Dear design office,

We make welding equipment for heat exchanger builders and sell it through dealers. Our customers still weld tubes into tubesheets by hand, and skilled TIG welders are hard to find. We want a floor-standing six-axis welding robot arm on its own pedestal, with an orbital head that carries the torch round each tube end. We expect to sell 300 a year.

The tubesheets stand upright, are up to 1.5 m across and have their centre about 1 m above the floor. Tubes are 18 to 35 mm across, and their ends stray by up to 1 mm from the drawing. The torch must still circle each tube's centre within 0.3 mm, and go from joint to joint without unwinding. We need 2,032 mm reach from the waist axis to the wrist centre and 8 kg payload including the head. Each main axis should manage 180°/s and each wrist axis 360°/s.

Our welder supplies 200 A, argon and cooling water; the filler wire is 0.8 mm. It ignites with high voltage, which must stay out of the arm. Our controller gives 200 V three-phase. The arm must also fit the dealers' existing stands, with four M16 threads on a 300 mm square, and take their other torches: eight M4 screws on a 54 mm circle and a 4 mm pin 27 mm from the centre.

The floor has room for a foot of 500 mm square, and the whole must stay under 300 kg. Grinding dust and splashes are normal: IP67 at the wrist, IP54 elsewhere. ISO 10218-1 applies. Dealers' fitters should be able to change any motor without taking the arm down.

Works cost should stay near 20,000 euros without controller and welder. We have turning, milling, sheet metal, welding, moulding and paint shops, and regular suppliers of castings, forgings, extrusions, gears, heat treatment, plating, electronics and drive components.

Kind regards,
Head of product, welding automation

---

**What the tubesheet asks of the arm**

The reach is the sum of three lengths: 75 mm from waist to shoulder, an 840 mm upper arm, and √(1,100² + 195²) = 1,117 mm from elbow to wrist centre. That makes 2,032 mm. The pedestal is 465 mm high, which puts the shoulder at 915 mm, close to the tubesheet's centre.

With the wrist centre 1.4 m ahead of the waist, the worst tube is the top one. There the wrist centre, 176 mm above the head's spindle, lies 1,325 mm ahead of the shoulder and 1,011 mm above it, a span of 1,667 mm against the 1,957 mm available.

The hardest static case is the arm stretched out level. I estimate 77 kg beyond the shoulder, centred 1.03 m out: 77 × 9.81 × 1.03 = 780 N m. At the elbow it is 53 kg at 0.49 m, or 255 N m.

**Bringing 200 A to the wrist**

The torch needs a current hose, argon, water and signals. Outside the wrist, a 30 mm conduit would wrap round a body of 46 mm radius. For 270° of twist it would have to take up 4.7 × 61 = 290 mm each way, and it would catch on the vessel. So the conduit runs through the middle, in an aluminium liner of 36 mm bore down the forearm and out through a hollow flange. Only the thin lead to the orbit motor hangs outside.

The open centre decides where the wrist motors go. Beside the 42 mm liner, a 60 mm motor would reach 21 + 60 = 81 mm from the forearm's axis, and the forearm's bore ends at 56 mm. The J5 and J6 motors therefore sit at the elbow and drive two steel tubes nested round the liner, with 2 mm between each. The forearm axis is raised 195 mm over the elbow axis, so that these motors clear the 159 mm elbow reducer by 27 mm.

**Waist, shoulder and elbow drives**

These three use bought cycloidal reducers whose own main bearings carry the arm. The upper arm can then hang on one side only; a fork would need a second bearing and would enclose the cable loops.

- **J1:** an 8 N m motor, a 26 to 106 tooth stage and a hollow 32.54 : 1 reducer give 133 : 1. The stretched arm tilts the reducer with about 77 × 9.81 × 1.1 = 830 N m; it is rated for 1,764.
- **J2:** the same motor through 141 : 1 gives 950 N m after losses, against 780. At 210°/s it turns at 35 × 141 = 4,935 rpm, just under its 5,000 limit.
- **J3:** a 3.2 N m motor through 141 : 1 gives 380 N m, against 255.

Twelve M10 bolts hold the arm at the shoulder by friction: 12 × 45 kN × 60 mm × 0.15 = 4,860 N m, against a 2,500 N m peak. Thick hardened washers spread their load on the aluminium.

**Gearing a hollow wrist at this price**

Three hollow precision reducers would make a compact wrist, but they would take too much of the cost aim. Instead, J4 has a bought 70 : 1 hypoid set. J5 and J6 have plain spur stages at the elbow and in the forearm's side beam, then hypoid sets of 22 : 1 and 18 : 1; a bevel pair of 36 to 29 teeth turns the hollow flange. In all that is 65 : 1 for J5 and 43 : 1 for J6.

With 0.2 kW motors the wrist axes are rated at 26, 28 and 17 N m. J6, the weakest, holds 8 kg at 17 / 78.5 = 217 mm from its axis. The head's drive box ends at 141 mm and its carrier at 290 mm, so their common centre lies well inside that. I estimate it at 115 mm, and 176 mm out from the J5 axis, where the payload's weight turns J4 with 78.5 × 0.21 = 16.5 N m. J5 also bears the reaction of J6's bevel pair, in all up to 78.5 × (0.176 + 0.115 × 36 / 29) = 25 N m.

The spur gears are case-hardened 16MnCr5. Grinding their flanks would add cost, so the teeth are cut thin by 0.06 of the module to take up the growth from hardening. The price is backlash: 0.12 mm in each module 1 mesh.

**A head that never unwinds**

Turning the torch back after each weld would need slack hoses and lose time. A rotary collector on the spindle's axis passes current, gas, water and signals instead. A standing wire spool would twist its wire, so spool and feeder orbit with the torch. A camera on the spindle's axis finds the tube's centre, because no arm accuracy can correct a tube that has strayed by 1 mm.

The torch arm is jacked to set the weld radius from about 8 to 20 mm. A slide with 16 mm stroke sets the arc gap. A laminate spacer insulates the whole head from the arm: separate screws go to each side, with at least 6 mm between their metal.

Dust and splashes must stay out of the drive box. Its cable port is 32 mm wide, but the hoses fill only 12 mm of it. A rubber grommet narrows the port to 16 mm, and silicone fills the last (16 - 12) / 2 = 2 mm all round. Open ball bearings would let dust past the spindle, so both have rubbing seals. The box's plates, the nose and the collector's stub in the spindle close on flange sealant.

**Castings, tube and plate for 300 a year**

Dies would not pay back at 300 a year, and milling hollow housings from solid wastes metal and hours. Twelve pieces are sand castings with cored rooms, draft and 2 mm of stock on machined faces. Base, J1 housing and turret are ductile iron, which is stiff and sits low; the moving arm is A356 aluminium.

The forearm is a 120 mm drawn tube of 6061 with 4 mm wall, clamped between two spigots by eight long studs inside. That spares a long cored casting. The pedestal is welded from two laser-cut plates and a 334 mm square section.

**Cables and hard stops**

The motor harness rises through J1, loops round the shoulder and follows the upper arm. No motor or encoder cable in it is over 6.5 mm across, because 550 mm of it takes the waist's ±170°.

Every arm motor has a brake. Behind the controller's limits of J1, J2 and J3 stand hard stops; the wrist axes have none. J1's is a 16 mm plate of S355 that folds at an estimated 27 kN: over 35 mm it absorbs 27 × 35 = 945 J. A rigid post would pass a higher force into the castings. After a full-speed overrun the stop has to be renewed.

**Order of assembly and service**

The waist drive is built first and bolted onto the base, then come turret, shoulder drive and upper arm. Forearm and elbow are joined on the bench, since the nested tubes, studs and wheels go in from the ends. The wrist is shimmed on its own, then joined to two shafts in the side beam by pinned couplings under a cover. Two eye bolts on the turret lift the arm.

**Check against the brief**

- **Reach 2,032 mm:** met. **Tubesheet 1.5 m:** met, 1,667 of 1,957 mm used.
- **Payload 8 kg:** met by the static torques above; the head, estimated at 6 kg, is to be weighed.
- **Tubes 18 to 35 mm:** met, about 16 to 40. **No unwinding:** met.
- **Speeds:** met for each axis alone: 210, 210 and 220°/s, then 430, 450 and 720°/s. That takes up to 4,935 of 5,000 rpm at J1 and J2, and 5,170 of 6,000 at the others. J5 also drags J6's gearing, so both at full speed could ask 9,100 rpm of a 6,000 rpm motor. The controller slows such combined moves.
- **0.3 mm at the tube:** not shown yet, and to be tested. Spur backlash alone is worth 0.20 mm at the torch from J6, 0.15 mm from J5 and up to 0.16 mm from J1. The bevel pair is drawn with 0.08 mm of play at 29 mm radius; at the torch, 344 mm from J6's axis, that is 0.08 × 344 / 29 = 0.95 mm, and the hypoid sets add theirs. So the controller approaches every tube from one side, but J6 stands upright there and no weight holds it to that side. A closer bevel mesh, or a spring or brake that steadies the flange during the weld, has to be worked out before release.
- **Ignition voltage kept out:** to be tested. The current hose brings it through the forearm, so hose, junction and collector are ordered with insulation rated for the welder's ignition peak.
- **200 V, 200 A, 0.8 mm wire, stand and torch patterns:** met. Motors, weld current path and feeder are rated for them; the base has four M16 clearance holes on a 300 mm square, and the flange eight M4 threads on a 54 mm circle and a 4 mm pin hole 27 mm out.
- **Foot:** met, 445 mm square. **Mass:** met at an estimated 265 kg.
- **IP67 wrist:** to be tested. **IP54 elsewhere:** missed for the head's camera, feeder and gap slide, which have open plugs, and for the cable rooms of base, shoulder and elbow, which stand open where the harness passes; gear rooms, motors and the head's drive box are sealed, to be tested. Split grommets must close shoulder and elbow round harness and hoses, and a boot the turret's mouth out to the harness clip, so that all 550 mm can still twist; their shapes have to be worked out round the harness. Camera, feeder and gap slide need sealed plugs, for which room has to be found on the torch carrier.
- **ISO 10218-1:** to be assessed, with the stops tested.
- **Motor change:** met for five motors, though arm or head must be propped while a motor is out, as the brake goes with it; missed for J1, which hangs inside the base; the arm must be lifted off. The service manual has a hoist's sling round the forearm, and a stand under the head, take the weight before a motor is loosened, in whatever pose the arm has stopped. J1's motor needs a door in a taller base, so that its pinion can drop clear, and a shorter pedestal; how stiff the base stays round that door has to be worked out.
- **Cost:** not costed; all pieces and assembly hours must be priced against the 20,000 euros before release. Sand castings, the drawn tube, the welded pedestal and the spur and hypoid wrist serve it.

Two more weak spots remain. The orbit motor's lead can snag: its 865 mm loop needs a guide that still lets J6 turn ±270°. And the long head must be turned away from the side beam before the wrist folds fully, which the controller enforces.

The model that follows doesn't yet have the cable rooms' grommets and boot, the three sealed plugs, the lead's guide, the closer bevel mesh or the spring or brake for the flange, the taller base with its door or the shorter pedestal; they must be drawn, and all seals tested, before release.

design.py (build123d, millimetres) builds the pieces and their assembly, and ends with product, the parts list, where each made piece names the folder of its shop programs. Its other words: bodies: what moves as one, the first standing still; joins: how the copies of a body hold; joints: a tree, each at 0 in the pose drawn; after: joints that move first; stops: copies that meet at the end of a range; couples: gears, screws, belts and cables; cables: drawn only; order: each copy with the way it comes from, and how far; show: about six seconds of the product at work; stands: false if it is held, hung or bolted down; mounted: what a wall, door or bench holds; yearly: how many are made in a year; spec: the ratings, loads, sizes and flows of such a product; drives: what moves each axis; tools: tool points with their payload; harnesses: wires and cables with their ends, holds and runs, cut to length. Part 1 of 6:

FILE: design.py
"""Six-axis hollow-wrist welding arm of 2,032 mm reach on a pedestal, with an orbital tube-to-tubesheet head."""
import math
from collections import namedtuple
from functools import cache

from build123d import *


# ---------------------------------------------------------------- skeleton
# Each link has x forward, y to the robot's left and z up.
PEDESTAL_H = 465
SHOULDER_X, SHOULDER_Z = 75, 450
UPPER_ARM_L = 840
ELBOW_OFFSET = 195
FOREARM_L = 1100
FLANGE_L = 75
SPINDLE_Z = -101
WAIST_ANGLE, ARM_LEAN, FOREARM_DIP = 15, -7, 25
J2_AT, J3_AT, J4_AT, J5_AT, SPINDLE_AT = (SHOULDER_X, SHOULDER_Z), (0, UPPER_ARM_L), (0, ELBOW_OFFSET), (FOREARM_L, 0), (0, SPINDLE_Z)
CENTRE = (0, 0)

BASE = Pos(0, 0, PEDESTAL_H) * Rot(0, 0, 180)
TURRET = BASE * Rot(0, 0, WAIST_ANGLE)
ARM = TURRET * Pos(SHOULDER_X, 0, SHOULDER_Z) * Rot(0, ARM_LEAN, 0)
ELBOW = ARM * Pos(0, 0, UPPER_ARM_L) * Rot(0, FOREARM_DIP - ARM_LEAN, 0)
FOREARM = ELBOW * Pos(0, 0, ELBOW_OFFSET)
WRIST = FOREARM * Pos(FOREARM_L, 0, 0) * Rot(0, 90 - FOREARM_DIP, 0)
HEAD = WRIST * Pos(FLANGE_L, 0, 0) * Rot(0, -90, 0)

# ---------------------------------------------------------------- standards
STOCK = 2  # on the machined faces of castings
DRAFT = 1.5
LEAD_IN = 0.5
EDGE_BREAK = 0.3  # on cut edges that a hand meets; small pieces are tumbled instead
SLIP, WIDE_SLIP = 0.04, 0.15  # off the diameter of a spigot, and of a wide one
PRESS, TUBE_PRESS = 0.04, 0.06  # off the bore of a wheel that is shrunk on a shaft, and on a drive tube
THIN_CORD, THICK_CORD, SQUEEZE = 1, 1.5, 0.2  # O-rings between faces
NIP = 0.2  # the gap that a clamped bearing ring keeps open behind its retainer
SHIM_T = 0.5  # nominal: shims are chosen at assembly, in steps of 0.02
PITCH = {3: 0.5, 4: 0.7, 5: 0.8, 6: 1, 8: 1.25, 10: 1.5, 12: 1.75, 16: 2}  # ISO 261
CLEAR = {3: 3.4, 4: 4.5, 5: 5.5, 6: 6.6, 8: 9, 10: 11, 12: 13, 16: 18}  # ISO 273
CAP_HEAD = {3: (5.5, 2.5), 4: (7, 3), 5: (8.5, 4), 6: (10, 5), 8: (13, 6), 10: (16, 8), 12: (18, 10), 16: (24, 14)}  # ISO 4762: head, key
PLUG_D, PLUG_PITCH, PLUG_L = 10, 1, 8  # DIN 906 M10x1
GREASE_WAY = 6.6
PIN_D = 3  # ISO 8750
M5_NUT, M5_WASHER = (5, 8, 4.7), (5.3, 15, 1.2)  # ISO 4032, ISO 7093
DRILL_POINT = 0.3  # of the diameter, at 118 degrees
SLOT_FIT, SLOT_PLAY = 0.02, 0.5  # a dowel's room across its slot, and each way along it

# ---------------------------------------------------------------- sketches and features
# A face is named by the way it looks ("+Y") and its level on that axis; points on it have the two other coordinates.
WAYS = {"+X": (1, 0, 0), "-X": (-1, 0, 0), "+Y": (0, 1, 0), "-Y": (0, -1, 0), "+Z": (0, 0, 1), "-Z": (0, 0, -1)}
ON_FLOOR = (Align.CENTER, Align.CENTER, Align.MIN)
Cut = namedtuple("Cut", "kind way level points d depth more", defaults=(0, 0, 0))


def spot(way, level, point=CENTRE):
    place = list(point[:2])
    place.insert("XYZ".index(way[1]), level)
    return Vector(*place)


def seat(way, level, point=CENTRE, turn=0):
    """Where a round piece stands on a face: its z looks the face's way."""
    return Plane(spot(way, level, point), (0, 1, 0) if way[1] == "X" else (1, 0, 0), WAYS[way]).location * Rot(0, 0, turn)


def polar(radius, angle, about=CENTRE):
    return about[0] + radius * math.cos(math.radians(angle)), about[1] + radius * math.sin(math.radians(angle))


def bolt_circle(d, count, about=CENTRE):
    return [polar(d / 2, (k + 0.5) * 360 / count, about) for k in range(count)]


def grid(us, vs):
    return [(u, v) for u in us for v in vs]


def oblong(u0, u1, v0, v1, r=0):
    return [(u0, v0, r), (u1, v0, r), (u1, v1, r), (u0, v1, r)]


def square(side, r=0, about=CENTRE):
    return oblong(about[0] - side / 2, about[0] + side / 2, about[1] - side / 2, about[1] + side / 2, r)


def octagon(flats, r=0, about=CENTRE):
    return [(*polar(flats / 2 / math.cos(math.pi / 8), 22.5 + 45 * k, about), r) for k in range(8)]


def disc(d, about=CENTRE):
    return [(*about, d / 2)]


def both_sides(half, axis=1):
    """An outline from its half, mirrored in the first (0) or the second (1) coordinate."""
    return half + [(u, -v, r) if axis else (-u, v, r) for u, v, r in reversed(half)]


def rounded(corners, inset=0):
    """Start, middle and end of the arc at each corner (u, v, radius) of an anticlockwise outline."""
    arcs = []
    for before, (u, v, r), after in zip(corners[-1:] + corners, corners, corners[1:] + corners[:1]):
        a, b = (Vector(u, v) - Vector(*before[:2])).normalized(), (Vector(*after[:2]) - Vector(u, v)).normalized()
        turn = math.atan2(a.cross(b).Z, a.dot(b))
        inward = Vector(-a.Y - b.Y, a.X + b.X).normalized()
        corner = Vector(u, v) + inward * (inset / math.cos(turn / 2))
        r = max(r - inset * math.copysign(1, turn), min(r, 2)) if r else 0
        leg, rise = r * abs(math.tan(turn / 2)), math.copysign(r / math.cos(turn / 2) - r, turn)
        arcs.append([tuple(p)[:2] for p in (corner - a * leg, corner + inward * rise, corner + b * leg)])
    return arcs


def wrapped(circles, inset=0):
    """The same for an outline that runs anticlockwise from circle to circle (u, v, radius; a hollow is negative)."""
    rims = [math.atan2(b[1] - a[1], b[0] - a[0]) - math.acos((a[2] - b[2]) / math.dist(a[:2], b[:2])) for a, b in zip(circles, circles[1:] + circles[:1])]
    arcs = []
    for (u, v, r), start, end in zip(circles, rims[-1:] + rims, rims):
        sweep = (end - start) % math.copysign(math.tau, r)
        arcs.append([polar(r - inset, math.degrees(start + sweep * k / 2), (u, v)) for k in range(3)])
    return arcs


def sketch(way, level, outline, inset=0, rule=rounded):
    """The outline as a sketch on that face."""
    with BuildLine() as rim:
        if len(outline) == 1:
            add(Edge.make_circle(outline[0][2] - inset, Plane(seat(way, level, outline[0]))))
        else:
            arcs = [[spot(way, level, p) for p in arc] for arc in rule(outline, inset)]
            for arc, following in zip(arcs, arcs[1:] + arcs[:1]):
                if arc[0] != arc[2]:
                    ThreePointArc(*arc)
                if arc[2] != following[0]:
                    Line(arc[2], following[0])
    face = Face(rim.wire())
    return face if face.normal_at().dot(Vector(WAYS[way])) > 0 else -face


def pad(way, start, end, outline, draft=0, edge=0, inset=0, rule=rounded):
    """An extrusion from one level to another, with draft and a rounded far edge."""
    face, lean = sketch(way, start, outline, inset, rule), abs(end - start) * math.tan(math.radians(draft))
    with BuildPart() as part:
        if rule is wrapped:
            loft([face, sketch(way, end, outline, inset + lean, rule)], ruled=True)
        else:
            extrude(face, abs(end - start), taper=draft)
        if edge:
            fillet(part.faces().sort_by(Axis((0, 0, 0), WAYS[way]))[-1].edges(), edge)
    return part.part


def chamfered(profile):
    """The corners (radius, z) of a turned profile given as (diameter, z) or (diameter, z, chamfer)."""
    points, plain = [], [Vector(p[0] / 2, p[1]) for p in profile]
    for given, before, here, after in zip(profile, plain[-1:] + plain, plain, plain[1:] + plain[:1]):
        points += [here + (other - here).normalized() * given[2] for other in (before, after)] if len(given) > 2 else [here]
    return [(p.X, p.Y) for p in points]


def half_section(profile):
    with BuildSketch(Plane.XZ) as section:
        with BuildLine():
            Polyline(*chamfered(profile), close=True)
        make_face()
    return section.sketch


def bush(bore, d, z0, z1, chamfer=0.3):
    return [(bore, z0, chamfer), (d, z0, chamfer), (d, z1, chamfer), (bore, z1, chamfer)] if bore else [(0, z0), (d, z0, chamfer), (d, z1, chamfer), (0, z1)]


def facing(way, level, outline, height=STOCK + 1):
    return Cut("face", way, level + height * sum(WAYS[way]), outline, 0, height)


def pocket(way, level, outline, depth):
    return Cut("pocket", way, level, outline, 0, depth)


def trim(way, level, outline, depth):
    """Takes off what stands outside the outline."""
    return Cut("trim", way, level, outline, 0, depth)


def bore(way, level, points, d, depth, cored=0):
    """A fine-bored seat with a lead-in: H7 at a whole size; cored: the middle, which is open already or drilled later."""
    return Cut("bore", way, level, points, d, depth, cored)


def recess(way, level, points, d, depth, cored=0):
    return Cut("recess", way, level, points, d, depth, cored)


def gland(way, level, points, d, cord, cored=0):
    """The step round a seat of that diameter, in which the mating face squeezes an O-ring."""
    return recess(way, level, points, d + 2 * LEAD_IN + 2 * cord, (1 - SQUEEZE) * cord, cored)


def sealed(cut, cord):
    """A seat with a gland at its mouth."""
    step = gland(cut.way, cut.level, cut.points, cut.d, cord, cut.more)
    return step, cut._replace(level=cut.level - step.depth * sum(WAYS[cut.way]), depth=cut.depth - step.depth)


def drill(way, level, points, d, depth):
    return Cut("drill", way, level, points, d, depth)


def ream(way, level, points, d, depth):
    return Cut("ream", way, level, points, d, depth)


def slot(way, level, point, datum, d, depth, play=SLOT_PLAY):
    """For a dowel that only clocks the piece: it points at the datum, which is the other dowel or a pilot."""
    angle = math.degrees(math.atan2(point[1] - datum[1], point[0] - datum[0]))
    return Cut("slot", way, level, [(*polar(side * play, angle, point), (d + SLOT_FIT) / 2) for side in (-1, 1)], d + SLOT_FIT, depth)


def counterbore(way, level, points, d, depth):
    return Cut("counterbore", way, level, points, d, depth)


def countersink(way, level, points, size):
    return Cut("countersink", way, level, points, 2.24 * size, 1.12 * size)  # ISO 10642


def tap(way, level, points, size, depth, pitch=0):
    return Cut("tap", way, level, points, size, depth, pitch or PITCH[size])


def grease_hole(way, level, point, depth, d=GREASE_WAY):
    """The thread for a plug, and the way on from it into a gear room."""
    return [tap(way, level, [point], PLUG_D, PLUG_L + 3, PLUG_PITCH), drill(way, level, [point], d, depth)]


def pilot_hole(cut):
    """Diameter and depth of the hole that is drilled ahead of a tap or reamer."""
    return (round(cut.d - cut.more + 0.01, 1), cut.depth + 2 * cut.more) if cut.kind == "tap" else (round(cut.d - (0.2 if cut.d < 13 else 0.5), 1), cut.depth + 1)


def hole_profile(cut):
    d, z = cut.d, -cut.depth
    if cut.kind in ("tap", "ream"):
        core, deep = pilot_hole(cut)
        return [(0, 0), (d, 0), (d, z), (core, z), (core, -deep), (0, -deep - DRILL_POINT * core)]
    if cut.kind == "bore":
        return [(0, 0), (d + 2 * LEAD_IN, 0), (d, -LEAD_IN), (d, z), (0, z)]
    if cut.kind == "countersink":
        return [(0, 0), (d, 0), (0, z)]
    return [(0, 0), (d, 0), (d, z), (0, z - DRILL_POINT * d * (cut.kind == "drill"))]


def machine(cuts, frame=Location()):
    """Takes faces, pockets, seats and holes out of the part that is being built."""
    holes = []
    for cut in cuts:
        if cut.kind in ("face", "pocket", "trim"):
            extrude(frame * sketch(cut.way, cut.level, cut.points), -cut.depth, mode=Mode.INTERSECT if cut.kind == "trim" else Mode.SUBTRACT)
        elif cut.kind == "slot":
            extrude(frame * sketch(cut.way, cut.level, cut.points, rule=wrapped), -cut.depth, mode=Mode.SUBTRACT)
        else:
            hole = Solid.revolve(half_section(hole_profile(cut)).face(), 360, Axis.Z)
            holes += [frame * seat(cut.way, cut.level, p) * hole for p in cut.points]
    if holes:
        add(holes, mode=Mode.SUBTRACT)


def turned(profile, cuts=()):
    with BuildPart() as part:
        revolve(half_section(profile), Axis.Z)
        machine(cuts)
    return part.part


def plate(way, start, end, outline, cuts=()):
    with BuildPart() as part:
        extrude(sketch(way, start, outline), abs(end - start))
        machine(cuts)
    return part.part


Gear = namedtuple("Gear", "module teeth z0 z1")
BACKLASH = 0.06


def tip_d(gear):
    return gear.module * (gear.teeth + 2)


def centres(a, b):
    return a.module * (a.teeth + b.teeth) / 2


def meshing(wheel, wheel_at, mate, mate_at):
    """How far the mate is turned to mesh with a wheel that isn't turned."""
    way = math.degrees(math.atan2(mate_at[1] - wheel_at[1], mate_at[0] - wheel_at[0]))
    return (way + 180 + (180 + way * wheel.teeth) / mate.teeth) % (360 / mate.teeth)


def involute(base, r):
    return math.tan(math.acos(min(base / r, 1))) - math.acos(min(base / r, 1))


def tooth_gap(module, teeth, thinning):
    """The gap that follows a tooth on +x, between involute flanks of 20 degrees."""
    pitch = module * teeth / 2
    base, root, tip = pitch * math.cos(math.radians(20)), pitch - 1.25 * module, pitch + 1.1 * module
    half = lambda r: math.degrees((math.pi * module - 2 * thinning) / (4 * pitch) + involute(base, pitch) - involute(base, r))
    low = max(base, root)
    flanks = [[polar(r, start + side * half(r)) for r in (root, low, (low + tip) / 2, tip)] for start, side in ((0, 1), (360 / teeth, -1))]
    with BuildSketch() as gap:
        with BuildLine():
            for flank in flanks:
                ThreePointArc(*flank[1:])
                if low > root:
                    Line(*flank[:2])
            Line(flanks[0][0], flanks[1][0])
            Line(flanks[0][-1], flanks[1][-1])
        make_face()
    return gap.face()


def cut_teeth(gear):
    gap = Pos(0, 0, gear.z0) * tooth_gap(gear.module, gear.teeth, BACKLASH * gear.module)
    cutter = extrude(gap, gear.z1 - gear.z0, dir=(0, 0, 1), mode=Mode.PRIVATE)
    with PolarLocations(0, gear.teeth):
        add(cutter, mode=Mode.SUBTRACT)


# ---------------------------------------------------------------- servo motors: flange on z = 0, shaft up, sockets on +x
Socket = namedtuple("Socket", "plug d aside")  # sealed and screened: power with earth and brake, then the encoder
Servo = namedtuple("Servo", "frame length cap pilot pilot_h circle screw flange shaft shaft_l key keyway end_screw socket_l sockets")
LARGE = Servo(130, 185, 30, 110, 5, 145, 8, 12, 19, 36, 6, 12.3, 6, 16, (Socket("M23 6", 28, 22), Socket("M12 6", 15, -4)))  # keys and keyways to DIN 6885
MEDIUM = Servo(80, 150, 24, 70, 3, 90, 6, 8, 14, 30, 5, 9.3, 5, 12, (Socket("M12 power 6", 18, -10), Socket("M12 6", 15, 12)))
SMALL = Servo(60, 96, 16, 50, 3, 70, 4, 6, 9, 30, 3, 5.9, 3, 10, (Socket("M12 power 6", 18, 6), Socket("M8 6", 11, -11)))


def collar_z(m):
    return m.pilot_h + 1


def brake_z(m):
    return m.cap - m.length + round(m.length / 5)


def rotor_cuts(m):
    return [tap("+Z", m.shaft_l, [CENTRE], m.end_screw, 3 * m.end_screw)]


def make_motor_stator(m):
    with BuildPart() as stator:
        extrude(sketch("-Z", 0, square(m.frame, m.frame / 10)), m.flange)
        extrude(sketch("-Z", 0, octagon(m.frame - 2, 3)), -brake_z(m))
        revolve(half_section([(0, 0), (m.pilot - SLIP, 0), (m.pilot - SLIP, m.pilot_h, LEAD_IN), (0, m.pilot_h)]), Axis.Z)
        Hole(m.shaft / 2 + 2.05)
        extrude(sketch("-Z", -m.flange, disc(m.frame / 2 + 1)), -brake_z(m) - m.flange - 6, mode=Mode.SUBTRACT)  # air gap
        with Locations(*bolt_circle(m.circle, 4)):
            Hole(CLEAR[m.screw] / 2)
    return stator.part


def make_motor_rotor(m):
    journal, drum, back = m.shaft + 4, m.frame / 2, brake_z(m) + 7
    with BuildPart() as rotor:
        revolve(half_section([(0, m.cap - m.length + 1), (journal, m.cap - m.length + 1), (journal, back), (drum, back), (drum, -m.flange - 1), (journal, -m.flange - 1),
                              (journal, collar_z(m)), (m.shaft, collar_z(m)), (m.shaft, m.shaft_l, LEAD_IN), (0, m.shaft_l)]), Axis.Z)
        extrude(sketch("+X", 0, oblong(-m.key / 2, m.key / 2, collar_z(m) + 2, m.shaft_l - 2, 1)), m.keyway - 0.2)
        machine(rotor_cuts(m))
    return rotor.part


def make_motor_brake(m):
    back, side = m.cap - m.length, m.frame / 2
    with BuildPart() as brake:
        extrude(sketch("+Z", back, octagon(m.frame - 2, 3)), brake_z(m) - back)
        extrude(sketch("+Z", back, disc(m.shaft + 5)), brake_z(m) - back, mode=Mode.SUBTRACT)
        for _, d, aside in m.sockets:
            extrude(sketch("+Z", back, oblong(side - 12, side + d, aside - d / 2, aside + d / 2, 0.4 * d)), m.socket_l)
    return brake.part


def make_motor_encoder(m):
    back = m.cap - m.length
    with BuildPart() as cap:
        extrude(sketch("-Z", back, octagon(m.frame - 6, 3)), m.cap / 4)
        add(pad("-Z", back, -m.length, octagon(0.72 * m.frame, 8), 6, 3))
    return cap.part


# ---------------------------------------------------------------- cycloidal reducers: the case's flange on z = 0, output up
Reducer = namedtuple("Reducer", "d flange spigot spigot_l body circle screw count carrier face out_screw out_holes bore ratio")
J1_REDUCER = Reducer(222, 24, 193, 11, 41, 208, 8, 8, 180, 52, 10, [polar(80, a) for a in (0, 30, 60, 90, 120, 160, 180, 260, 280)], 62, 32.54)
J2_REDUCER = Reducer(208, 18, 176, 18, 42, 192, 8, 16, 150, 56, 10, bolt_circle(120, 12), 32, 141)
J3_REDUCER = Reducer(159, 14, 133, 20, 28, 146, 6, 16, 112, 40, 8, bolt_circle(88, 12), 26, 141)
O_RING_Z, O_RING_CORD, O_RING_GROOVE = -5, 2, 1.6
SUN_D, SUN_FLANGE, SUN_SCREWS = 72, 112, bolt_circle(100, 6)
J1_WAY_R, J1_WAY_ANGLE, J1_WAY_GLAND = 70, -40, 9  # grease rises through the J1 reducer, past its discs and main bearings, to the outlet in the turret
J1_WAY, J1_OUTLET_TURN = polar(J1_WAY_R, J1_WAY_ANGLE), Rot(0, 0, J1_WAY_ANGLE)


def carrier_cuts(r):
    return [tap("+Z", r.face, r.out_holes, r.out_screw, 2 * r.out_screw + 2)] + [tap("+Z", r.face, CABLE_TUBE_SCREWS, 4, 10)] * (r is J1_REDUCER)


def race(r, d):
    """The two angular contact rows between case and carrier."""
    return [(d, 2), (d + 8, 6), (d + 8, r.body - 10), (d, r.body - 6)]


def make_reducer_case(r):
    spigot, groove, inner = r.spigot - WIDE_SLIP, r.spigot - 2 * O_RING_GROOVE, r.carrier
    return turned([(inner, -r.spigot_l), (spigot, -r.spigot_l, 1), (spigot, O_RING_Z - 1.4), (groove, O_RING_Z - 1.4), (groove, O_RING_Z + 1.4), (spigot, O_RING_Z + 1.4), (spigot, 0),
                   (r.d, 0, 1), (r.d, r.flange, 1), (r.spigot, r.flange), (r.spigot, r.body, 1), (inner, r.body), *reversed(race(r, inner))],
                  [drill("+Z", r.flange, bolt_circle(r.circle, r.count), CLEAR[r.screw], r.flange)])


def make_reducer_carrier(r):
    d, low = r.carrier - WIDE_SLIP, 3 - r.spigot_l
    inside = [(r.bore, 6), (SUN_D + 1, 6), (SUN_D + 1, low)] if r is J1_REDUCER else [(r.bore, low)]
    with BuildPart() as carrier:
        revolve(half_section([(d, low), *race(r, d), (d, r.face, 1), (r.bore, r.face), *inside]), Axis.Z)
        machine(carrier_cuts(r))
        if r is J1_REDUCER:
            machine([drill("+Z", r.face, [(J1_WAY_R, 0)], GREASE_WAY, r.face - low), drill("+X", r.spigot / 2, [(0, r.body - 14)], 5, r.spigot / 2 - J1_WAY_R)], J1_OUTLET_TURN)
    return carrier.part


def make_reducer_input(r, m):
    """The sun gear, in its motor's coordinates."""
    with BuildPart() as sun:
        revolve(half_section([(m.shaft, collar_z(m)), (r.bore - 1, collar_z(m), 1), (r.bore - 1, m.shaft_l + 14, 1), (CLEAR[m.end_screw], m.shaft_l + 14),
                              (CLEAR[m.end_screw], m.shaft_l + 1), (m.shaft, m.shaft_l + 1)]), Axis.Z)
        extrude(sketch("+Z", 0, oblong(0, m.keyway, -m.key / 2, m.key / 2)), m.shaft_l, mode=Mode.SUBTRACT)
    return sun.part


SUN_CUTS = [tap("-Z", 0, SUN_SCREWS, 5, 8)]


def make_sun_sleeve():
    return turned([(64, -4), (SUN_D - SLIP, -4, LEAD_IN), (SUN_D - SLIP, 0), (SUN_FLANGE, 0), (SUN_FLANGE, 8), (SUN_D, 8), (SUN_D, 26, 1), (64, 26)], SUN_CUTS)


# ---------------------------------------------------------------- bearings and seals: bore, outside, width
BALL_10, BALL_20, BALL_25 = (10, 22, 6), (20, 42, 12), (25, 37, 7)  # 6900, 6004, 6805
THIN_50, THIN_60, THIN_80 = (50, 65, 7), (60, 78, 10), (80, 100, 10)
ANGULAR_10, ANGULAR_15, NEEDLE_18 = (10, 30, 9), (15, 35, 11), (18, 24, 16)  # 7200 B, 7202 B, HK 1816
NEEDLE_SEAT = NEEDLE_18[1] - 0.03  # R6, for a drawn cup in aluminium
CROSSED_80, CROSSED_60 = (80, 120, 16), (60, 76, 8)
SEAL_40, LINER_SEAL, SEAL_60, SEAL_65, SEAL_90 = (40, 47, 4), (40, 50, 7), (60, 80, 7), (65, 72, 4), (90, 110, 12)
KM0, KM2 = (10, 18, 4, 0.75), (15, 25, 5, 1)  # lock nuts to DIN 981: thread, outside, width, pitch
TAB_T, TAB_DEPTH, NUT_SLOT = 1, 1.5, 2  # their tab washers, MB0 and MB2 to DIN 5406
WAVE_H, WAVE_FREE, WAVE_W, WAVES = 1.5, 4, 3, 4  # wave springs behind floating outer rings


def k6(size):
    """The journal on which a ball bearing is pressed."""
    return size[0] + 0.01


def m7(size):
    """The seat into which one is pressed."""
    return size[1] - 0.02


@cache
def make_bearing_ring(size, outer):
    d, outside, b = size
    if size in (BALL_10, BALL_20):
        split = d + (outside - d) / 3
        return turned(bush(split + 0.4, outside, 0, b, 0.2) if outer else bush(d, split - 0.2, 0, b, 0.2))
    track, ridge = (d + outside) / 2 + (0.05 if outer else -0.05), b / 4  # the rolling row is a ridge on the inner ring
    rim = outside if outer else d
    return turned([(rim, 0, 0.3), (track, 0, 0.3), (track, b / 2 - ridge), (track + 2 * ridge, b / 2), (track, b / 2 + ridge), (track, b, 0.3), (rim, b, 0.3)])


NEEDLE_D, NEEDLES, CUP_WALL = 2, 24, 1


def make_needle_cup():
    d, outside, b = NEEDLE_18
    lip, track = d + 0.4 * NEEDLE_D, outside - 2 * CUP_WALL
    return turned([(lip, 0), (outside, 0, 0.5), (outside, b, 0.5), (lip, b), (lip, b - CUP_WALL), (track, b - CUP_WALL), (track, CUP_WALL), (lip, CUP_WALL)])


def make_needles():
    middle, b = NEEDLE_18[0] + NEEDLE_D, NEEDLE_18[2]
    with BuildPart() as needles:
        add(turned(bush(middle - 0.8, middle + 1, CUP_WALL + 0.1, b - CUP_WALL - 0.1, 0.1)))  # the cage
        with Locations((0, 0, b / 2)), PolarLocations(middle / 2, NEEDLES):
            Cylinder(NEEDLE_D / 2 - 0.01, b - 3.4)
    return needles.part


def make_lock_nut(size):
    thread, d, width, _ = size
    with BuildPart() as nut:
        revolve(half_section([(thread, 0), (d, 0, 2), (d, width, 0.3), (thread, width)]), Axis.Z)
        with PolarLocations(d / 2, 4):
            Box(2 * NUT_SLOT, width - 1, 2 * width, mode=Mode.SUBTRACT)
    return nut.part


def make_tab_washer(size):
    """Its inner tab lies in the shaft's groove, and one outer tab is bent into a slot of the nut; the spare tabs are left off"""
    thread, d, width, _ = size
    half = (width - 1.2) / 2
    with BuildPart() as washer:
        add(make_washer(thread + 0.1, d, TAB_T))
        extrude(sketch("+Z", 0, oblong(-half, half, thread / 2 - TAB_DEPTH, thread / 2 + 1)), TAB_T)
        extrude(sketch("+Z", 0, oblong(-half, half, d / 2 - 0.5 - TAB_T, d / 2 - 0.5)), width)
    return washer.part


def cut_tab_groove(size, z0, z1):
    thread, _, width, _ = size
    extrude(sketch("+Z", z0, oblong((1 - width) / 2, (width - 1) / 2, -thread, TAB_DEPTH + 0.1 - thread / 2)), z1 - z0, mode=Mode.SUBTRACT)


def wave_spring_size(size):
    """Bore, outside and thickness."""
    return size[1] - 0.5 - 2 * WAVE_W, size[1] - 0.5, round(size[1] / 130, 1)


def make_wave_spring(size):
    *rims, t = wave_spring_size(size)
    rise = (WAVE_H - t) / 2
    edges = [Edge.make_spline([(*polar(d / 2, a), rise + rise * math.cos(math.radians(WAVES * a))) for a in range(0, 360, 9)], periodic=True) for d in rims]
    with BuildPart() as spring:
        extrude(Face.make_surface_from_curves(*edges), t, dir=(0, 0, 1))
    return spring.part


@cache
def make_lip_seal(size):
    d, outside, b = size
    shape = [(0.25, 0), (0.93, 0), (1, 0.1), (1, 0.9), (0.93, 1), (0.72, 1), (0.72, 0.3), (0.42, 0.3), (0.42, 0.95), (0.25, 0.95), (0, 0.76), (0, 0.68), (0.25, 0.3)]
    return turned([(d + u * (outside - d), v * b) for u, v in shape])


def o_ring_bore(r):
    return r.spigot - 2 * O_RING_CORD


def make_o_ring(inside, cord=O_RING_CORD):
    with BuildPart() as ring:
        Torus((inside + cord) / 2, cord / 2)
    return ring.part


# ---------------------------------------------------------------- small standard parts
@cache
def make_screw(standard, d, length):
    head, key = CAP_HEAD[d]
    shank = [(0, -length), (d, -length, min(0.12 * d, 0.6))]
    top, key, profile = {"ISO4762": (d, key, [(d, 0), (head, 0), (head, d, 0.08 * d), (0, d)]),
                         "ISO10642": (0, 0.62 * d, [(d, -0.62 * d), (2.24 * d, 0), (0, 0)]),
                         }.get(standard, (0, d / 2, [(d, 0), (0, 0)]))  # headless
    with BuildPart() as screw:
        revolve(half_section(shank + profile), Axis.Z)
        with BuildSketch(Plane.XY.offset(top)):
            RegularPolygon(key / 2, 6, major_radius=False)
        extrude(amount=-d / 2, mode=Mode.SUBTRACT)
    return screw.part


@cache
def make_washer(hole, d, t):
    return turned([(hole, 0), (d, 0), (d, t), (hole, t)])


def make_end_washer(screw, d, t):
    """For a countersunk screw, which ends flush on z = 0."""
    return turned(bush(CLEAR[screw], d, -t, 0), [countersink("+Z", 0, [CENTRE], screw)])


@cache
def make_hexagon(thread, flats, height):
    with BuildPart() as nut:
        with BuildSketch():
            RegularPolygon(flats / 2, 6, major_radius=False)
            Circle(thread / 2, mode=Mode.SUBTRACT)
        extrude(amount=height)
    return nut.part


@cache
def make_spring_pin(length):
    return turned(bush(PIN_D - 1.2, PIN_D, -length / 2, length / 2, 0.2))


DOWEL_D, DOWEL_L, SHORT_DOWEL_L = 4, 12, 8  # ISO 2338


def make_dowel(d=DOWEL_D, length=DOWEL_L):
    return turned(bush(0, d, 0, length))


# The controller brakes each axis ahead of its limit. Behind that, J1 has a post that folds, J2 two hardened pins and J3 a cap screw, with buffers against light bumps.
# After an overrun at speed, the stop and the casting that struck it are checked and renewed
STOP_SCREW, BUFFER_D, BUFFER_H = 12, 30, 10
STOP_PIN_D, STOP_PIN_OVER, STOP_PIN_L, STOP_PIN_OUT = 20, 0.02, 36, 10.5  # ISO 8734, m6


def make_stop_buffer(core):
    return turned(bush(core - 0.4, BUFFER_D, 0, BUFFER_H, LEAD_IN))


EYE_THREAD, EYE_L, EYE_OUTER, EYE_INNER = 10, 17, 45, 25  # DIN 580 M10


def make_eye_bolt():
    with BuildPart() as bolt:
        revolve(half_section([(0, -EYE_L), (EYE_THREAD, -EYE_L, 0.7), (EYE_THREAD, 0), (EYE_INNER, 0), (EYE_INNER, 3.5), (6, 8), (0, 8)]), Axis.Z)
        with Locations(Location((0, 0, EYE_OUTER / 2 + 0.5), (90, 0, 0))):
            Torus((EYE_OUTER + EYE_INNER) / 4, (EYE_OUTER - EYE_INNER) / 4)
    return bolt.part


HARNESS_D, BRANCH_D, CONDUIT_D, WRIST_CONDUIT_D, LEAD_D = 25, 13, 30, 23.2, 7
CLIP_W, CLIP_BAND, CLIP_FOOT, CLIP_REACH = 15, 2.5, 2, 8.5


def clip_middle(d):
    return -d / 2 - CLIP_REACH, 0, d / 2 + CLIP_BAND


@cache
def make_clip(d):
    """A rubber-lined P-clip: its screw on the z axis, the bundle along y."""
    x, _, z = clip_middle(d)
    with BuildPart() as clip:
        extrude(sketch("+Z", 0, [(x, -CLIP_W / 2, 0), (7, -CLIP_W / 2, 6), (7, CLIP_W / 2, 6), (x, CLIP_W / 2, 0)]), CLIP_FOOT)
        with Locations(Location((x, 0, z), (90, 0, 0))):
            Cylinder(z - 0.1, CLIP_W)
            Cylinder(d / 2, CLIP_W, mode=Mode.SUBTRACT)
        Hole(CLEAR[6] / 2)
    return clip.part


BULKHEAD_HOLE = 12


def make_bulkhead(d, length):
    """A connector or air union with an M12x1 thread through its panel."""
    with BuildPart() as body:
        revolve(half_section([(0, -12), (BULKHEAD_HOLE, -12, LEAD_IN), (BULKHEAD_HOLE, 8), (d, 8, 0.5), (d, length, 1.5), (0, length)]), Axis.Z)
        with BuildSketch():
            RegularPolygon(8.5, 6, major_radius=False)
        extrude(amount=4)
    return body.part


# ---------------------------------------------------------------- pedestal
PEDESTAL_T = 19.05
FOOT_PLATE, TOP_PLATE = square(445, 25), square(356, 16)
COLUMN_W, COLUMN_WALL, COLUMN_R = 334, 8, 20
COLUMN_H = PEDESTAL_H - 2 * PEDESTAL_T
ANCHORS, ANCHOR_L = grid((-194, 194), (-194, 194)), 42
BASE_BOLTS = grid((-150, 150), (-150, 150))
PLATE_LOCATORS = drill("+Z", PEDESTAL_T, [(-125, -125), (125, 125)], 8, PEDESTAL_T)  # for the mill's fixture, inside the column
FOOT_PLATE_CUTS = [drill("+Z", PEDESTAL_T, ANCHORS, CLEAR[16], PEDESTAL_T), drill("+Z", PEDESTAL_T, [CENTRE], 200, PEDESTAL_T)]
TOP_PLATE_CUTS = [drill("+Z", PEDESTAL_T, [CENTRE], 40, PEDESTAL_T), tap("+Z", PEDESTAL_T, BASE_BOLTS, 16, 24)]


def pedestal_plate(outline, cuts):
    with BuildPart() as part:
        extrude(sketch("+Z", 0, outline), PEDESTAL_T)
        chamfer(part.faces().filter_by(Axis.Z).edges(), EDGE_BREAK)
        machine([*cuts, PLATE_LOCATORS])
    return part.part


def make_foot_plate():
    return pedestal_plate(FOOT_PLATE, FOOT_PLATE_CUTS)


def make_top_plate():
    return pedestal_plate(TOP_PLATE, TOP_PLATE_CUTS)


def make_column():
    with BuildPart() as column:
        with BuildSketch():
            RectangleRounded(COLUMN_W, COLUMN_W, COLUMN_R)
            RectangleRounded(COLUMN_W - 2 * COLUMN_WALL, COLUMN_W - 2 * COLUMN_WALL, COLUMN_R - COLUMN_WALL, mode=Mode.SUBTRACT)
        extrude(amount=COLUMN_H)
    return column.part


# ---------------------------------------------------------------- base
BASE_FOOT, FOOT_H, BASE_H, BASE_WALL, BASE_RIM_Z, BRIDGE_Z = square(343, 20), 24, 197, 9, 181, 14
BASE_SIDE_LOW, BASE_SIDE = 148, 145
BASE_LOW = both_sides([(178, 92, 12), (97, BASE_SIDE_LOW, 12), (-108, BASE_SIDE_LOW, 12), (-183, 98, 12)])
BASE_TOP = both_sides([(204, 90, 12), (97, BASE_SIDE, 12), (-108, BASE_SIDE, 12), (-180, 96, 12)])
HOUSING_SCREWS = [(x, s * y) for x, y in ((108, 117), (0, 125), (-106, 122), (-160, 75)) for s in (1, -1)]
PANEL_X, PANEL_T = -185, 4.76
PANEL, PANEL_WINDOW = oblong(-88, 88, 30, 178, 8), oblong(-74, 74, 42, 166, 8)
PANEL_SCREWS = grid((-81, 81), (42, 100, 168))
BATTERY_AT, BATTERY_Y, BATTERY_W, BATTERY_DEPTH, BATTERY_RIM = (-63, 117), 148, 64, 18, 2
BATTERY_LID = oblong(-107, -19, 78, 156, 6)
BATTERY_SCREWS = grid((-102, -24), (BATTERY_AT[1],))
BATTERY_BOX_SCREWS = [(BATTERY_SCREWS[0][0], 92), (BATTERY_SCREWS[1][0], 142)]  # under the lid
LID_T = 6
BASE_LEAN = math.degrees(math.atan2(BASE_SIDE_LOW - BASE_SIDE, BASE_H + STOCK - FOOT_H))
SIDE_FIELD, SIDE_FIELD_DEPTH = [(-20, 104, 6), (42, 28, 6), (125, 28, 6), (125, 179, 6), (66, 179, 6)], 2  # sunk in the base's sides
BASE_CLIP = (-58, 84)
BASE_LOCATORS = grid(BASE_CLIP[:1], (-100, 100))
EARTH_SCREWS = [(16, 134), (4, 125)]  # for bonding straps to the pedestal and the works' earth
EARTH_STUD, LUG_T = (BASE_CLIP[0], -45), 0.8
BASE_CUTS = [
    facing("-Z", 0, square(420, 34)),
    counterbore("-Z", BASE_RIM_Z - 3, HOUSING_SCREWS, 16, 3),
    drill("-Z", 0, BASE_BOLTS, CLEAR[16], FOOT_H),
    drill("-Z", 0, BASE_LOCATORS, 8, BRIDGE_Z),
    tap("-Z", 0, [BASE_CLIP, EARTH_STUD], 6, BRIDGE_Z + 3),
    facing("+Z", BASE_H, oblong(-220, 245, -185, 185, 34)),
    drill("+Z", BASE_H, HOUSING_SCREWS, CLEAR[8], 18),
    counterbore("+Z", FOOT_H + 1, BASE_BOLTS, 30, 3),
    facing("-X", PANEL_X, oblong(-120, 120, 0, 210, 34)),
    tap("-X", PANEL_X, PANEL_SCREWS, 5, 9),
    facing("+Y", BATTERY_Y, oblong(-140, 60, 50, 190, 34)),
    tap("+Y", BATTERY_Y, BATTERY_SCREWS, 4, 13),
    tap("+Y", BATTERY_Y, BATTERY_BOX_SCREWS, 3, 7),
    tap("+Y", BATTERY_Y, EARTH_SCREWS, 5, 14),
]


@cache
def base_skin():
    with BuildPart() as skin:
        loft([sketch("+Z", FOOT_H, BASE_LOW), sketch("+Z", BASE_H + STOCK, BASE_TOP)], ruled=True)
        field = pad("-Y", BASE_SIDE_LOW + 1, BASE_SIDE_LOW - SIDE_FIELD_DEPTH, SIDE_FIELD, 45).rotate(Axis((0, BASE_SIDE_LOW, FOOT_H), WAYS["+X"]), BASE_LEAN)
        add([field, field.mirror(Plane.XZ)], mode=Mode.SUBTRACT)
        add([pad("-Z", FOOT_H, -STOCK, outline, DRAFT) for outline in (BASE_FOOT, oblong(-177, -100, -100, 100, 6))])
        add(pad("-X", PANEL_X + 9, PANEL_X - STOCK, PANEL))
        add(pad("+Y", BATTERY_Y - 6, BATTERY_Y + STOCK, BATTERY_LID))
        add([pad("+Y", BATTERY_Y - 6, BATTERY_Y + STOCK, disc(13, p)) for p in EARTH_SCREWS])
    return skin.part


@cache
def base_room():
    with BuildPart() as room:
        loft([sketch("+Z", z, outline, BASE_WALL) for z, outline in ((FOOT_H + 8, BASE_LOW), (BASE_H + STOCK, BASE_TOP))], ruled=True)
        split(bisect_by=Plane.XY.offset(BASE_RIM_Z - STOCK), keep=Keep.BOTTOM)
        add(pad("+Z", BASE_RIM_Z - 10, BASE_H + 25, BASE_TOP, inset=32))
        add(pad("+Z", -25, FOOT_H + 12, both_sides([(160, 90, 8), (95, 136, 8), (-106, 136, 8), (-170, 92, 8), (-170, 60, 4), (-158, 52, 4)])))
        add(pad("+Z", -STOCK, BRIDGE_Z, oblong(BASE_CLIP[0] - 15, BASE_CLIP[0] + 15, -150, 150)), mode=Mode.SUBTRACT)  # bridge for the harness clip
        add(pad("-X", PANEL_X + 20, PANEL_X - 25, PANEL_WINDOW))
        add(pad("+Y", BATTERY_Y - 20, BATTERY_Y + 25, square(BATTERY_W + 2, 4, BATTERY_AT)))
    return room.part


def make_base():
    with BuildPart() as base:
        add(base_skin())
        add(base_room(), mode=Mode.SUBTRACT)
        machine(BASE_CUTS)
    return base.part


SOCKET_AT, SOCKET_H, HOOD_L, LATCH_Z, SOCKET_INSERT = (22, 134), 24, 62, 9, oblong(-42, 42, -16, 16, 3)
SOCKET_W, SOCKET_FLANGE, SOCKET_HOLES = 93, 113, grid((-51.5, 51.5), (-16, 16))  # housing size 16B, holes 103 x 32
SOCKET_SCREWS = [(SOCKET_AT[0] + u, SOCKET_AT[1] + v) for u, v in SOCKET_HOLES]
AIR_INLET = (-52, 140)
BOARD_AT, BOARD_W, BOARD_H, BOARD_T, BOARD_LIFT = (0, 76), 124, 54, 1.6, 12
BOARD_HOLES = grid((-57, 57), (-22, 22))
BOARD_POSTS = [(BOARD_AT[0] + u, BOARD_AT[1] + v) for u, v in BOARD_HOLES]
PANEL_FACE = PANEL_X - PANEL_T
PANEL_CUTS = [
    pocket("-X", PANEL_FACE, oblong(SOCKET_AT[0] - 43, SOCKET_AT[0] + 43, SOCKET_AT[1] - 17, SOCKET_AT[1] + 17, 3), PANEL_T),
    drill("-X", PANEL_FACE, PANEL_SCREWS, CLEAR[5], PANEL_T),
    drill("-X", PANEL_FACE, BOARD_POSTS, CLEAR[3], PANEL_T),
    tap("-X", PANEL_FACE, [AIR_INLET], BULKHEAD_HOLE, 7, 1),
    tap("-X", PANEL_FACE, SOCKET_SCREWS, 4, 7),
]
LID_Y = BATTERY_Y + BATTERY_RIM
LID_CUTS = [drill("+Y", LID_Y + LID_T, BATTERY_SCREWS, CLEAR[4], LID_T), counterbore("+Y", LID_Y + LID_T, BATTERY_SCREWS, 7.5, 2)]
RATING_PLATE, SERIAL_PLATE, LABEL_T = oblong(-32, 32, -14, 14, 2), oblong(-32, 32, -7, 7, 2), 0.61


def on_base_side(x, z):
    return Pos(x, BASE_SIDE_LOW - (z - FOOT_H) * math.tan(math.radians(BASE_LEAN)), z) * Rot(BASE_LEAN - 90, 0, 0)


def make_connector_panel():
    return plate("-X", PANEL_X, PANEL_FACE, PANEL, PANEL_CUTS)


def make_battery_lid():
    return plate("+Y", LID_Y, LID_Y + LID_T, BATTERY_LID, LID_CUTS)


def make_rating_plate():
    return plate("+Z", 0, LABEL_T, RATING_PLATE)


def make_serial_plate():
    return plate("+Z", 0, LABEL_T, SERIAL_PLATE)


def encoder_nets(axis):
    """PE is the drain wire of the cable's screen."""
    return ["+5V", "GND", "VBAT", "PE", f"SD{axis}P", f"SD{axis}N"]


BOARD_PLUGS = {  # name, middle, nets from pin 1
    "J1": ("Controller", (40, 10), ["VIN", "GND"] + [net for axis in range(1, 7) for net in encoder_nets(axis)[4:]] + ["PE", "PE"]),
    "J2": ("J1 encoder", (-40, -10), encoder_nets(1)),
    "J3": ("Arm encoders", (0, -16), [net for axis in range(2, 7) for net in encoder_nets(axis)]),
    "J4": ("Cells", (48, -8), ["CELLS", "GND"]),
}


def make_encoder_board():
    return plate("+Z", 0, BOARD_T, oblong(-BOARD_W / 2, BOARD_W / 2, -BOARD_H / 2, BOARD_H / 2), [drill("+Z", BOARD_T, BOARD_HOLES, 3.2, BOARD_T)])


CELL_D, CELL_L, CELL_BAY, CELL_PITCH = 14.3, 50.3, 14.6, 15.2  # IEC LR6
CELL_XS = [BATTERY_AT[0] + (k - 1.5) * CELL_PITCH for k in range(4)]
CELL_Y = LID_Y - CELL_BAY / 2


def make_battery_box():
    with BuildPart() as box:
        add(pad("+Y", BATTERY_Y, LID_Y, BATTERY_LID))
        add(pad("-Y", BATTERY_Y, BATTERY_Y - BATTERY_DEPTH, square(BATTERY_W, 4, BATTERY_AT)))
        for x in CELL_XS:
            extrude(sketch("+Z", BATTERY_AT[1] - CELL_L / 2, oblong(x - CELL_BAY / 2, x + CELL_BAY / 2, LID_Y - CELL_BAY, LID_Y + 10, 7)), CELL_L, mode=Mode.SUBTRACT)
        machine([drill("+Y", LID_Y, BATTERY_SCREWS, CLEAR[4], BATTERY_RIM), drill("+Y", LID_Y, BATTERY_BOX_SCREWS, CLEAR[3], BATTERY_RIM), countersink("+Y", LID_Y, BATTERY_BOX_SCREWS, 3)])
    return box.part


def make_cell():
    return turned([(0, 0), (CELL_D, 0, 0.4), (CELL_D, CELL_L - 1.2, 0.4), (5.1, CELL_L - 1.2), (5.1, CELL_L), (0, CELL_L)])


def make_panel_socket():
    with BuildPart() as socket:
        add(pad("+Z", 0, 4, oblong(-SOCKET_FLANGE / 2, SOCKET_FLANGE / 2, -21.5, 21.5, 4)))
        add(pad("+Z", 0, SOCKET_H, oblong(-SOCKET_W / 2, SOCKET_W / 2, -21.5, 21.5, 4)))
        add(pad("-Z", 0, -8, SOCKET_INSERT))
        add(pad("+Y", -25, 25, [(0, 12, 6), (0, SOCKET_H + LATCH_Z, 7)], rule=wrapped))  # the locking lever's two hooks
        add([pad("+Z", SOCKET_H / 2, SOCKET_H, SOCKET_INSERT), Pos(0, 0, SOCKET_H) * make_hood()], mode=Mode.SUBTRACT)
        machine([drill("+Z", 4, SOCKET_HOLES, CLEAR[4], 4)])
    return socket.part


def make_hood():
    with BuildPart() as hood:
        add(pad("+Z", 0, HOOD_L, oblong(-SOCKET_W / 2, SOCKET_W / 2, -22, 22, 6), 1, 3))
        add(pad("-Z", 0, -SOCKET_H / 2, SOCKET_INSERT))
        add(pad("+Y", -26, 26, disc(5, (0, LATCH_Z))))
        with BuildSketch(Plane.XY.offset(HOOD_L)):
            RegularPolygon(17, 6, major_radius=False)
        extrude(amount=12)
        add(pad("+Z", HOOD_L, HOOD_L + 20, disc(31), edge=3))
    return hood.part


# ---------------------------------------------------------------- J1 drive
J1_SEAT_Z, J1_DECK_Z, J1_CORE = 255, 217, 64
J1_BEARING_Z = J1_DECK_Z - THIN_80[2]
J1_SEAL_Z = J1_BEARING_Z - 1 - SEAL_60[2]  # it goes in from above, onto a shoulder
CENTRE_GEAR, J1_PINION, J1_WASHER_T = Gear(1.5, 106, 12, 27), Gear(1.5, 26, 20, 37), 4
J1_MOTOR_AT = (centres(CENTRE_GEAR, J1_PINION), 0)
J1_GREASE_BOSSES, J1_PLUG_R, J1_PLUG = [Rot(0, 0, 38), Rot(0, 0, -120)], 160, (0, 231)  # inlet and drain; the outlet is in the turret, above the reducer
J1_GREASE_HOLE = grease_hole("+X", J1_PLUG_R + 1, J1_PLUG, 77, 8)
# The stop post is a plate of ductile steel in a socket of the housing. It folds at about 27 kN, which takes the 950 J of a full-speed overrun in 35 mm
STOP_POST_T, STOP_SOCKET_Z, STOP_POST_TOP, STOP_POST_NOSE, STOP_POST_BACK, STOP_POST_FRONT = 15.88, 220, 322, 116, 132, 191
STOP_POST = [(STOP_POST_BACK, STOP_SOCKET_Z, 3), (STOP_POST_FRONT, STOP_SOCKET_Z, 3), (STOP_POST_FRONT, STOP_POST_TOP, 60), (STOP_POST_NOSE, STOP_POST_TOP, 3), (STOP_POST_NOSE, 292, 10), (STOP_POST_BACK, 264, 10)]
STOP_POST_ROOM = 0.8  # for plate as rolled, up to 0.7 over; the set screw takes up the rest
STOP_SOCKET = oblong(STOP_POST_BACK - 5, STOP_POST_FRONT + 5, -STOP_POST_T / 2, STOP_POST_T / 2 + STOP_POST_ROOM, 4.9)
STOP_BOSS, STOP_CLAMP, STOP_CLAMP_L = [(*J1_MOTOR_AT, 38), (173, 0, 30)], (172, 238), 20
STOP_CLAMP_HOLE = [tap("+Y", 30, [STOP_CLAMP], 10, 25)]
J1_HOUSING_CUTS = [
    facing("-Z", BASE_H, oblong(-220, 245, -185, 185, 34)),
    *sealed(bore("-Z", BASE_H, [J1_MOTOR_AT], LARGE.pilot, LARGE.pilot_h + 1), THICK_CORD),
    recess("-Z", BASE_H + LARGE.pilot_h + 1, [J1_MOTOR_AT], 46, 38),
    recess("-Z", BASE_H, [CENTRE], 70, 3, J1_CORE),
    tap("-Z", BASE_H, HOUSING_SCREWS, 8, 11),
    tap("-Z", BASE_H, bolt_circle(LARGE.circle, 4, J1_MOTOR_AT), 8, 11),
    facing("+Z", J1_SEAT_Z, disc(420)),
    bore("+Z", J1_SEAT_Z, [CENTRE], J1_REDUCER.spigot, 12, 164),
    recess("+Z", J1_SEAT_Z - 12, [CENTRE], 170, J1_SEAT_Z - 12 - J1_DECK_Z, J1_CORE),
    bore("+Z", J1_DECK_Z, [CENTRE], THIN_80[1], THIN_80[2], J1_CORE),
    recess("+Z", J1_BEARING_Z, [CENTRE], 94, 1, J1_CORE),
    bore("+Z", J1_BEARING_Z - 1, [CENTRE], SEAL_60[1], SEAL_60[2], J1_CORE),
    tap("+Z", J1_SEAT_Z, bolt_circle(J1_REDUCER.circle, J1_REDUCER.count), 8, 18),
    pocket("+Z", J1_SEAT_Z, STOP_SOCKET, J1_SEAT_Z - STOP_SOCKET_Z),
]
J1_SHOULDER = both_sides([(168, 100, 14), (96, BASE_SIDE - 2, 14), (-107, BASE_SIDE - 2, 14), (-178, 95, 14)])
J1_EDGE_Z = 207

@cache
def j1_housing_skin():
    with BuildPart() as skin:
        add(pad("+Z", BASE_H - STOCK, J1_EDGE_Z, BASE_TOP, DRAFT))
        loft([sketch("+Z", J1_EDGE_Z, J1_SHOULDER), sketch("+Z", J1_SEAT_Z + STOCK, octagon(228, 104))], ruled=True)
        add(pad("+Z", BASE_H, J1_SEAT_Z + STOCK, STOP_BOSS, DRAFT, rule=wrapped))  # over the pinion and round the stop post
        add([turn * pad("+Z", BASE_H + 4, J1_PLUG[1] + 13, oblong(90, J1_PLUG_R + 0.7, -15, 15, 8), DRAFT, 6) for turn in J1_GREASE_BOSSES])
    return skin.part


@cache
def j1_housing_room():
    return turned([(0, BASE_H - 25), (J1_CORE, BASE_H - 25), (J1_CORE, J1_DECK_Z + STOCK), (164, J1_DECK_Z + STOCK, 3), (164, J1_SEAT_Z + 25), (0, J1_SEAT_Z + 25)])


def make_j1_housing():
    with BuildPart() as housing:
        add(j1_housing_skin())
        add(j1_housing_room(), mode=Mode.SUBTRACT)
        machine(J1_HOUSING_CUTS + STOP_CLAMP_HOLE)
        for turn in J1_GREASE_BOSSES:
            machine(J1_GREASE_HOLE, turn)
    return housing.part


def make_stop_post():
    return plate("+Y", -STOP_POST_T / 2, STOP_POST_T / 2, STOP_POST)


CENTRE_GEAR_PROFILE = [(66, 0, LEAD_IN), (k6(THIN_80), 0, LEAD_IN), (k6(THIN_80), THIN_80[2]), (86, THIN_80[2]), (86, CENTRE_GEAR.z0), (tip_d(CENTRE_GEAR), CENTRE_GEAR.z0),
                       (tip_d(CENTRE_GEAR), CENTRE_GEAR.z1), (SUN_D, CENTRE_GEAR.z1, LEAD_IN), (SUN_D, CENTRE_GEAR.z1 - 5), (66, CENTRE_GEAR.z1 - 5)]
CENTRE_GEAR_CUTS = [drill("-Z", CENTRE_GEAR.z0, SUN_SCREWS, CLEAR[5], 15), counterbore("-Z", CENTRE_GEAR.z0, SUN_SCREWS, 10, 6)]


def make_gear(gear, profile, cuts=()):
    with BuildPart() as wheel:
        revolve(half_section(profile), Axis.Z)
        machine(cuts)
        cut_teeth(gear)
    return wheel.part


def make_centre_gear():
    return make_gear(CENTRE_GEAR, CENTRE_GEAR_PROFILE, CENTRE_GEAR_CUTS)


def pinion_profile(gear, m):
    hub = tip_d(gear) - 6 * gear.module
    return [(m.shaft, collar_z(m), 0.3), (hub, collar_z(m), 0.3), (hub, gear.z0), (tip_d(gear), gear.z0), (tip_d(gear), gear.z1), (m.shaft, gear.z1, 0.3)]


def make_pinion(gear, m):
    """A keyed pinion, in its motor's coordinates."""
    with BuildPart() as pinion:
        revolve(half_section(pinion_profile(gear, m)), Axis.Z)
        extrude(sketch("+Z", 0, oblong(0, m.keyway, -m.key / 2, m.key / 2)), gear.z1, mode=Mode.SUBTRACT)
        cut_teeth(gear)
    return pinion.part


def make_j1_pinion():
    return make_pinion(J1_PINION, LARGE)


CABLE_TUBE_SCREWS, CABLE_TUBE_RIM = bolt_circle(72, 4), 4
CABLE_TUBE_END, CABLE_TUBE_PILOT = -116, -10
CABLE_TUBE_PROFILE = [(54, CABLE_TUBE_END, 1), (SEAL_60[0], CABLE_TUBE_END, 1.5), (SEAL_60[0], CABLE_TUBE_PILOT - 2), (J1_REDUCER.bore - SLIP, CABLE_TUBE_PILOT), (J1_REDUCER.bore - SLIP, 0),
                      (82, 0, 0.3), (82, CABLE_TUBE_RIM, 0.3), (54, CABLE_TUBE_RIM, 3)]
CABLE_TUBE_CUTS = [drill("+Z", CABLE_TUBE_RIM, CABLE_TUBE_SCREWS, CLEAR[4], CABLE_TUBE_RIM)]


def make_cable_tube():
    return turned(CABLE_TUBE_PROFILE, CABLE_TUBE_CUTS)


# ---------------------------------------------------------------- turret
J1_FACE_Z = J1_SEAT_Z + J1_REDUCER.face
RING_D, RING_LOW, RING_TOP, RING_SEAT = 228, J1_FACE_Z - 4, 327, 320
J2_SEAT_Y, J2_MOTOR_Y = -66, -30
UPRIGHT = [(-90, RING_TOP, 0), (188, RING_TOP, 0), (180, 558, 104), (-31, 558, 104), (-35, 430, 60)]
HARNESS_WINDOW = [(-62, RING_TOP, 0), (-6, RING_TOP, 0), (-10, 360, 12), (-52, 360, 12)]
LUG, LUG_Z, LUG_EYE = [(-74, 62, 19), (-112, 66, 13)], 350, (-74, 62)
TOP_EYE, TOP_EYE_Z = (120, -43), 557  # its hole leaves 6 of iron to the reducer's grease room
SHOULDER_COVER_SCREWS = [(177, 374), (-13, 476), (-13, 418)]
TURRET_CLIP, BRANCH_CLIP = (-54, -84), (-99, -36)
J1_DOG = oblong(-138, -100, -10.3, 10.3, 3)  # meets the stop post a degree past each limit
J2_STOP_R = 124
J2_STOPS = [polar(J2_STOP_R, angle, J2_AT) for angle in (211, -53)]
J2_OUTLET, J2_OUTLET_Z = (SHOULDER_X, -41), 556
J1_OUTLET = (0, 317)
J1_OUTLET_HOLE = grease_hole("+X", RING_D / 2, J1_OUTLET, RING_D / 2 - J1_WAY_R, 6)
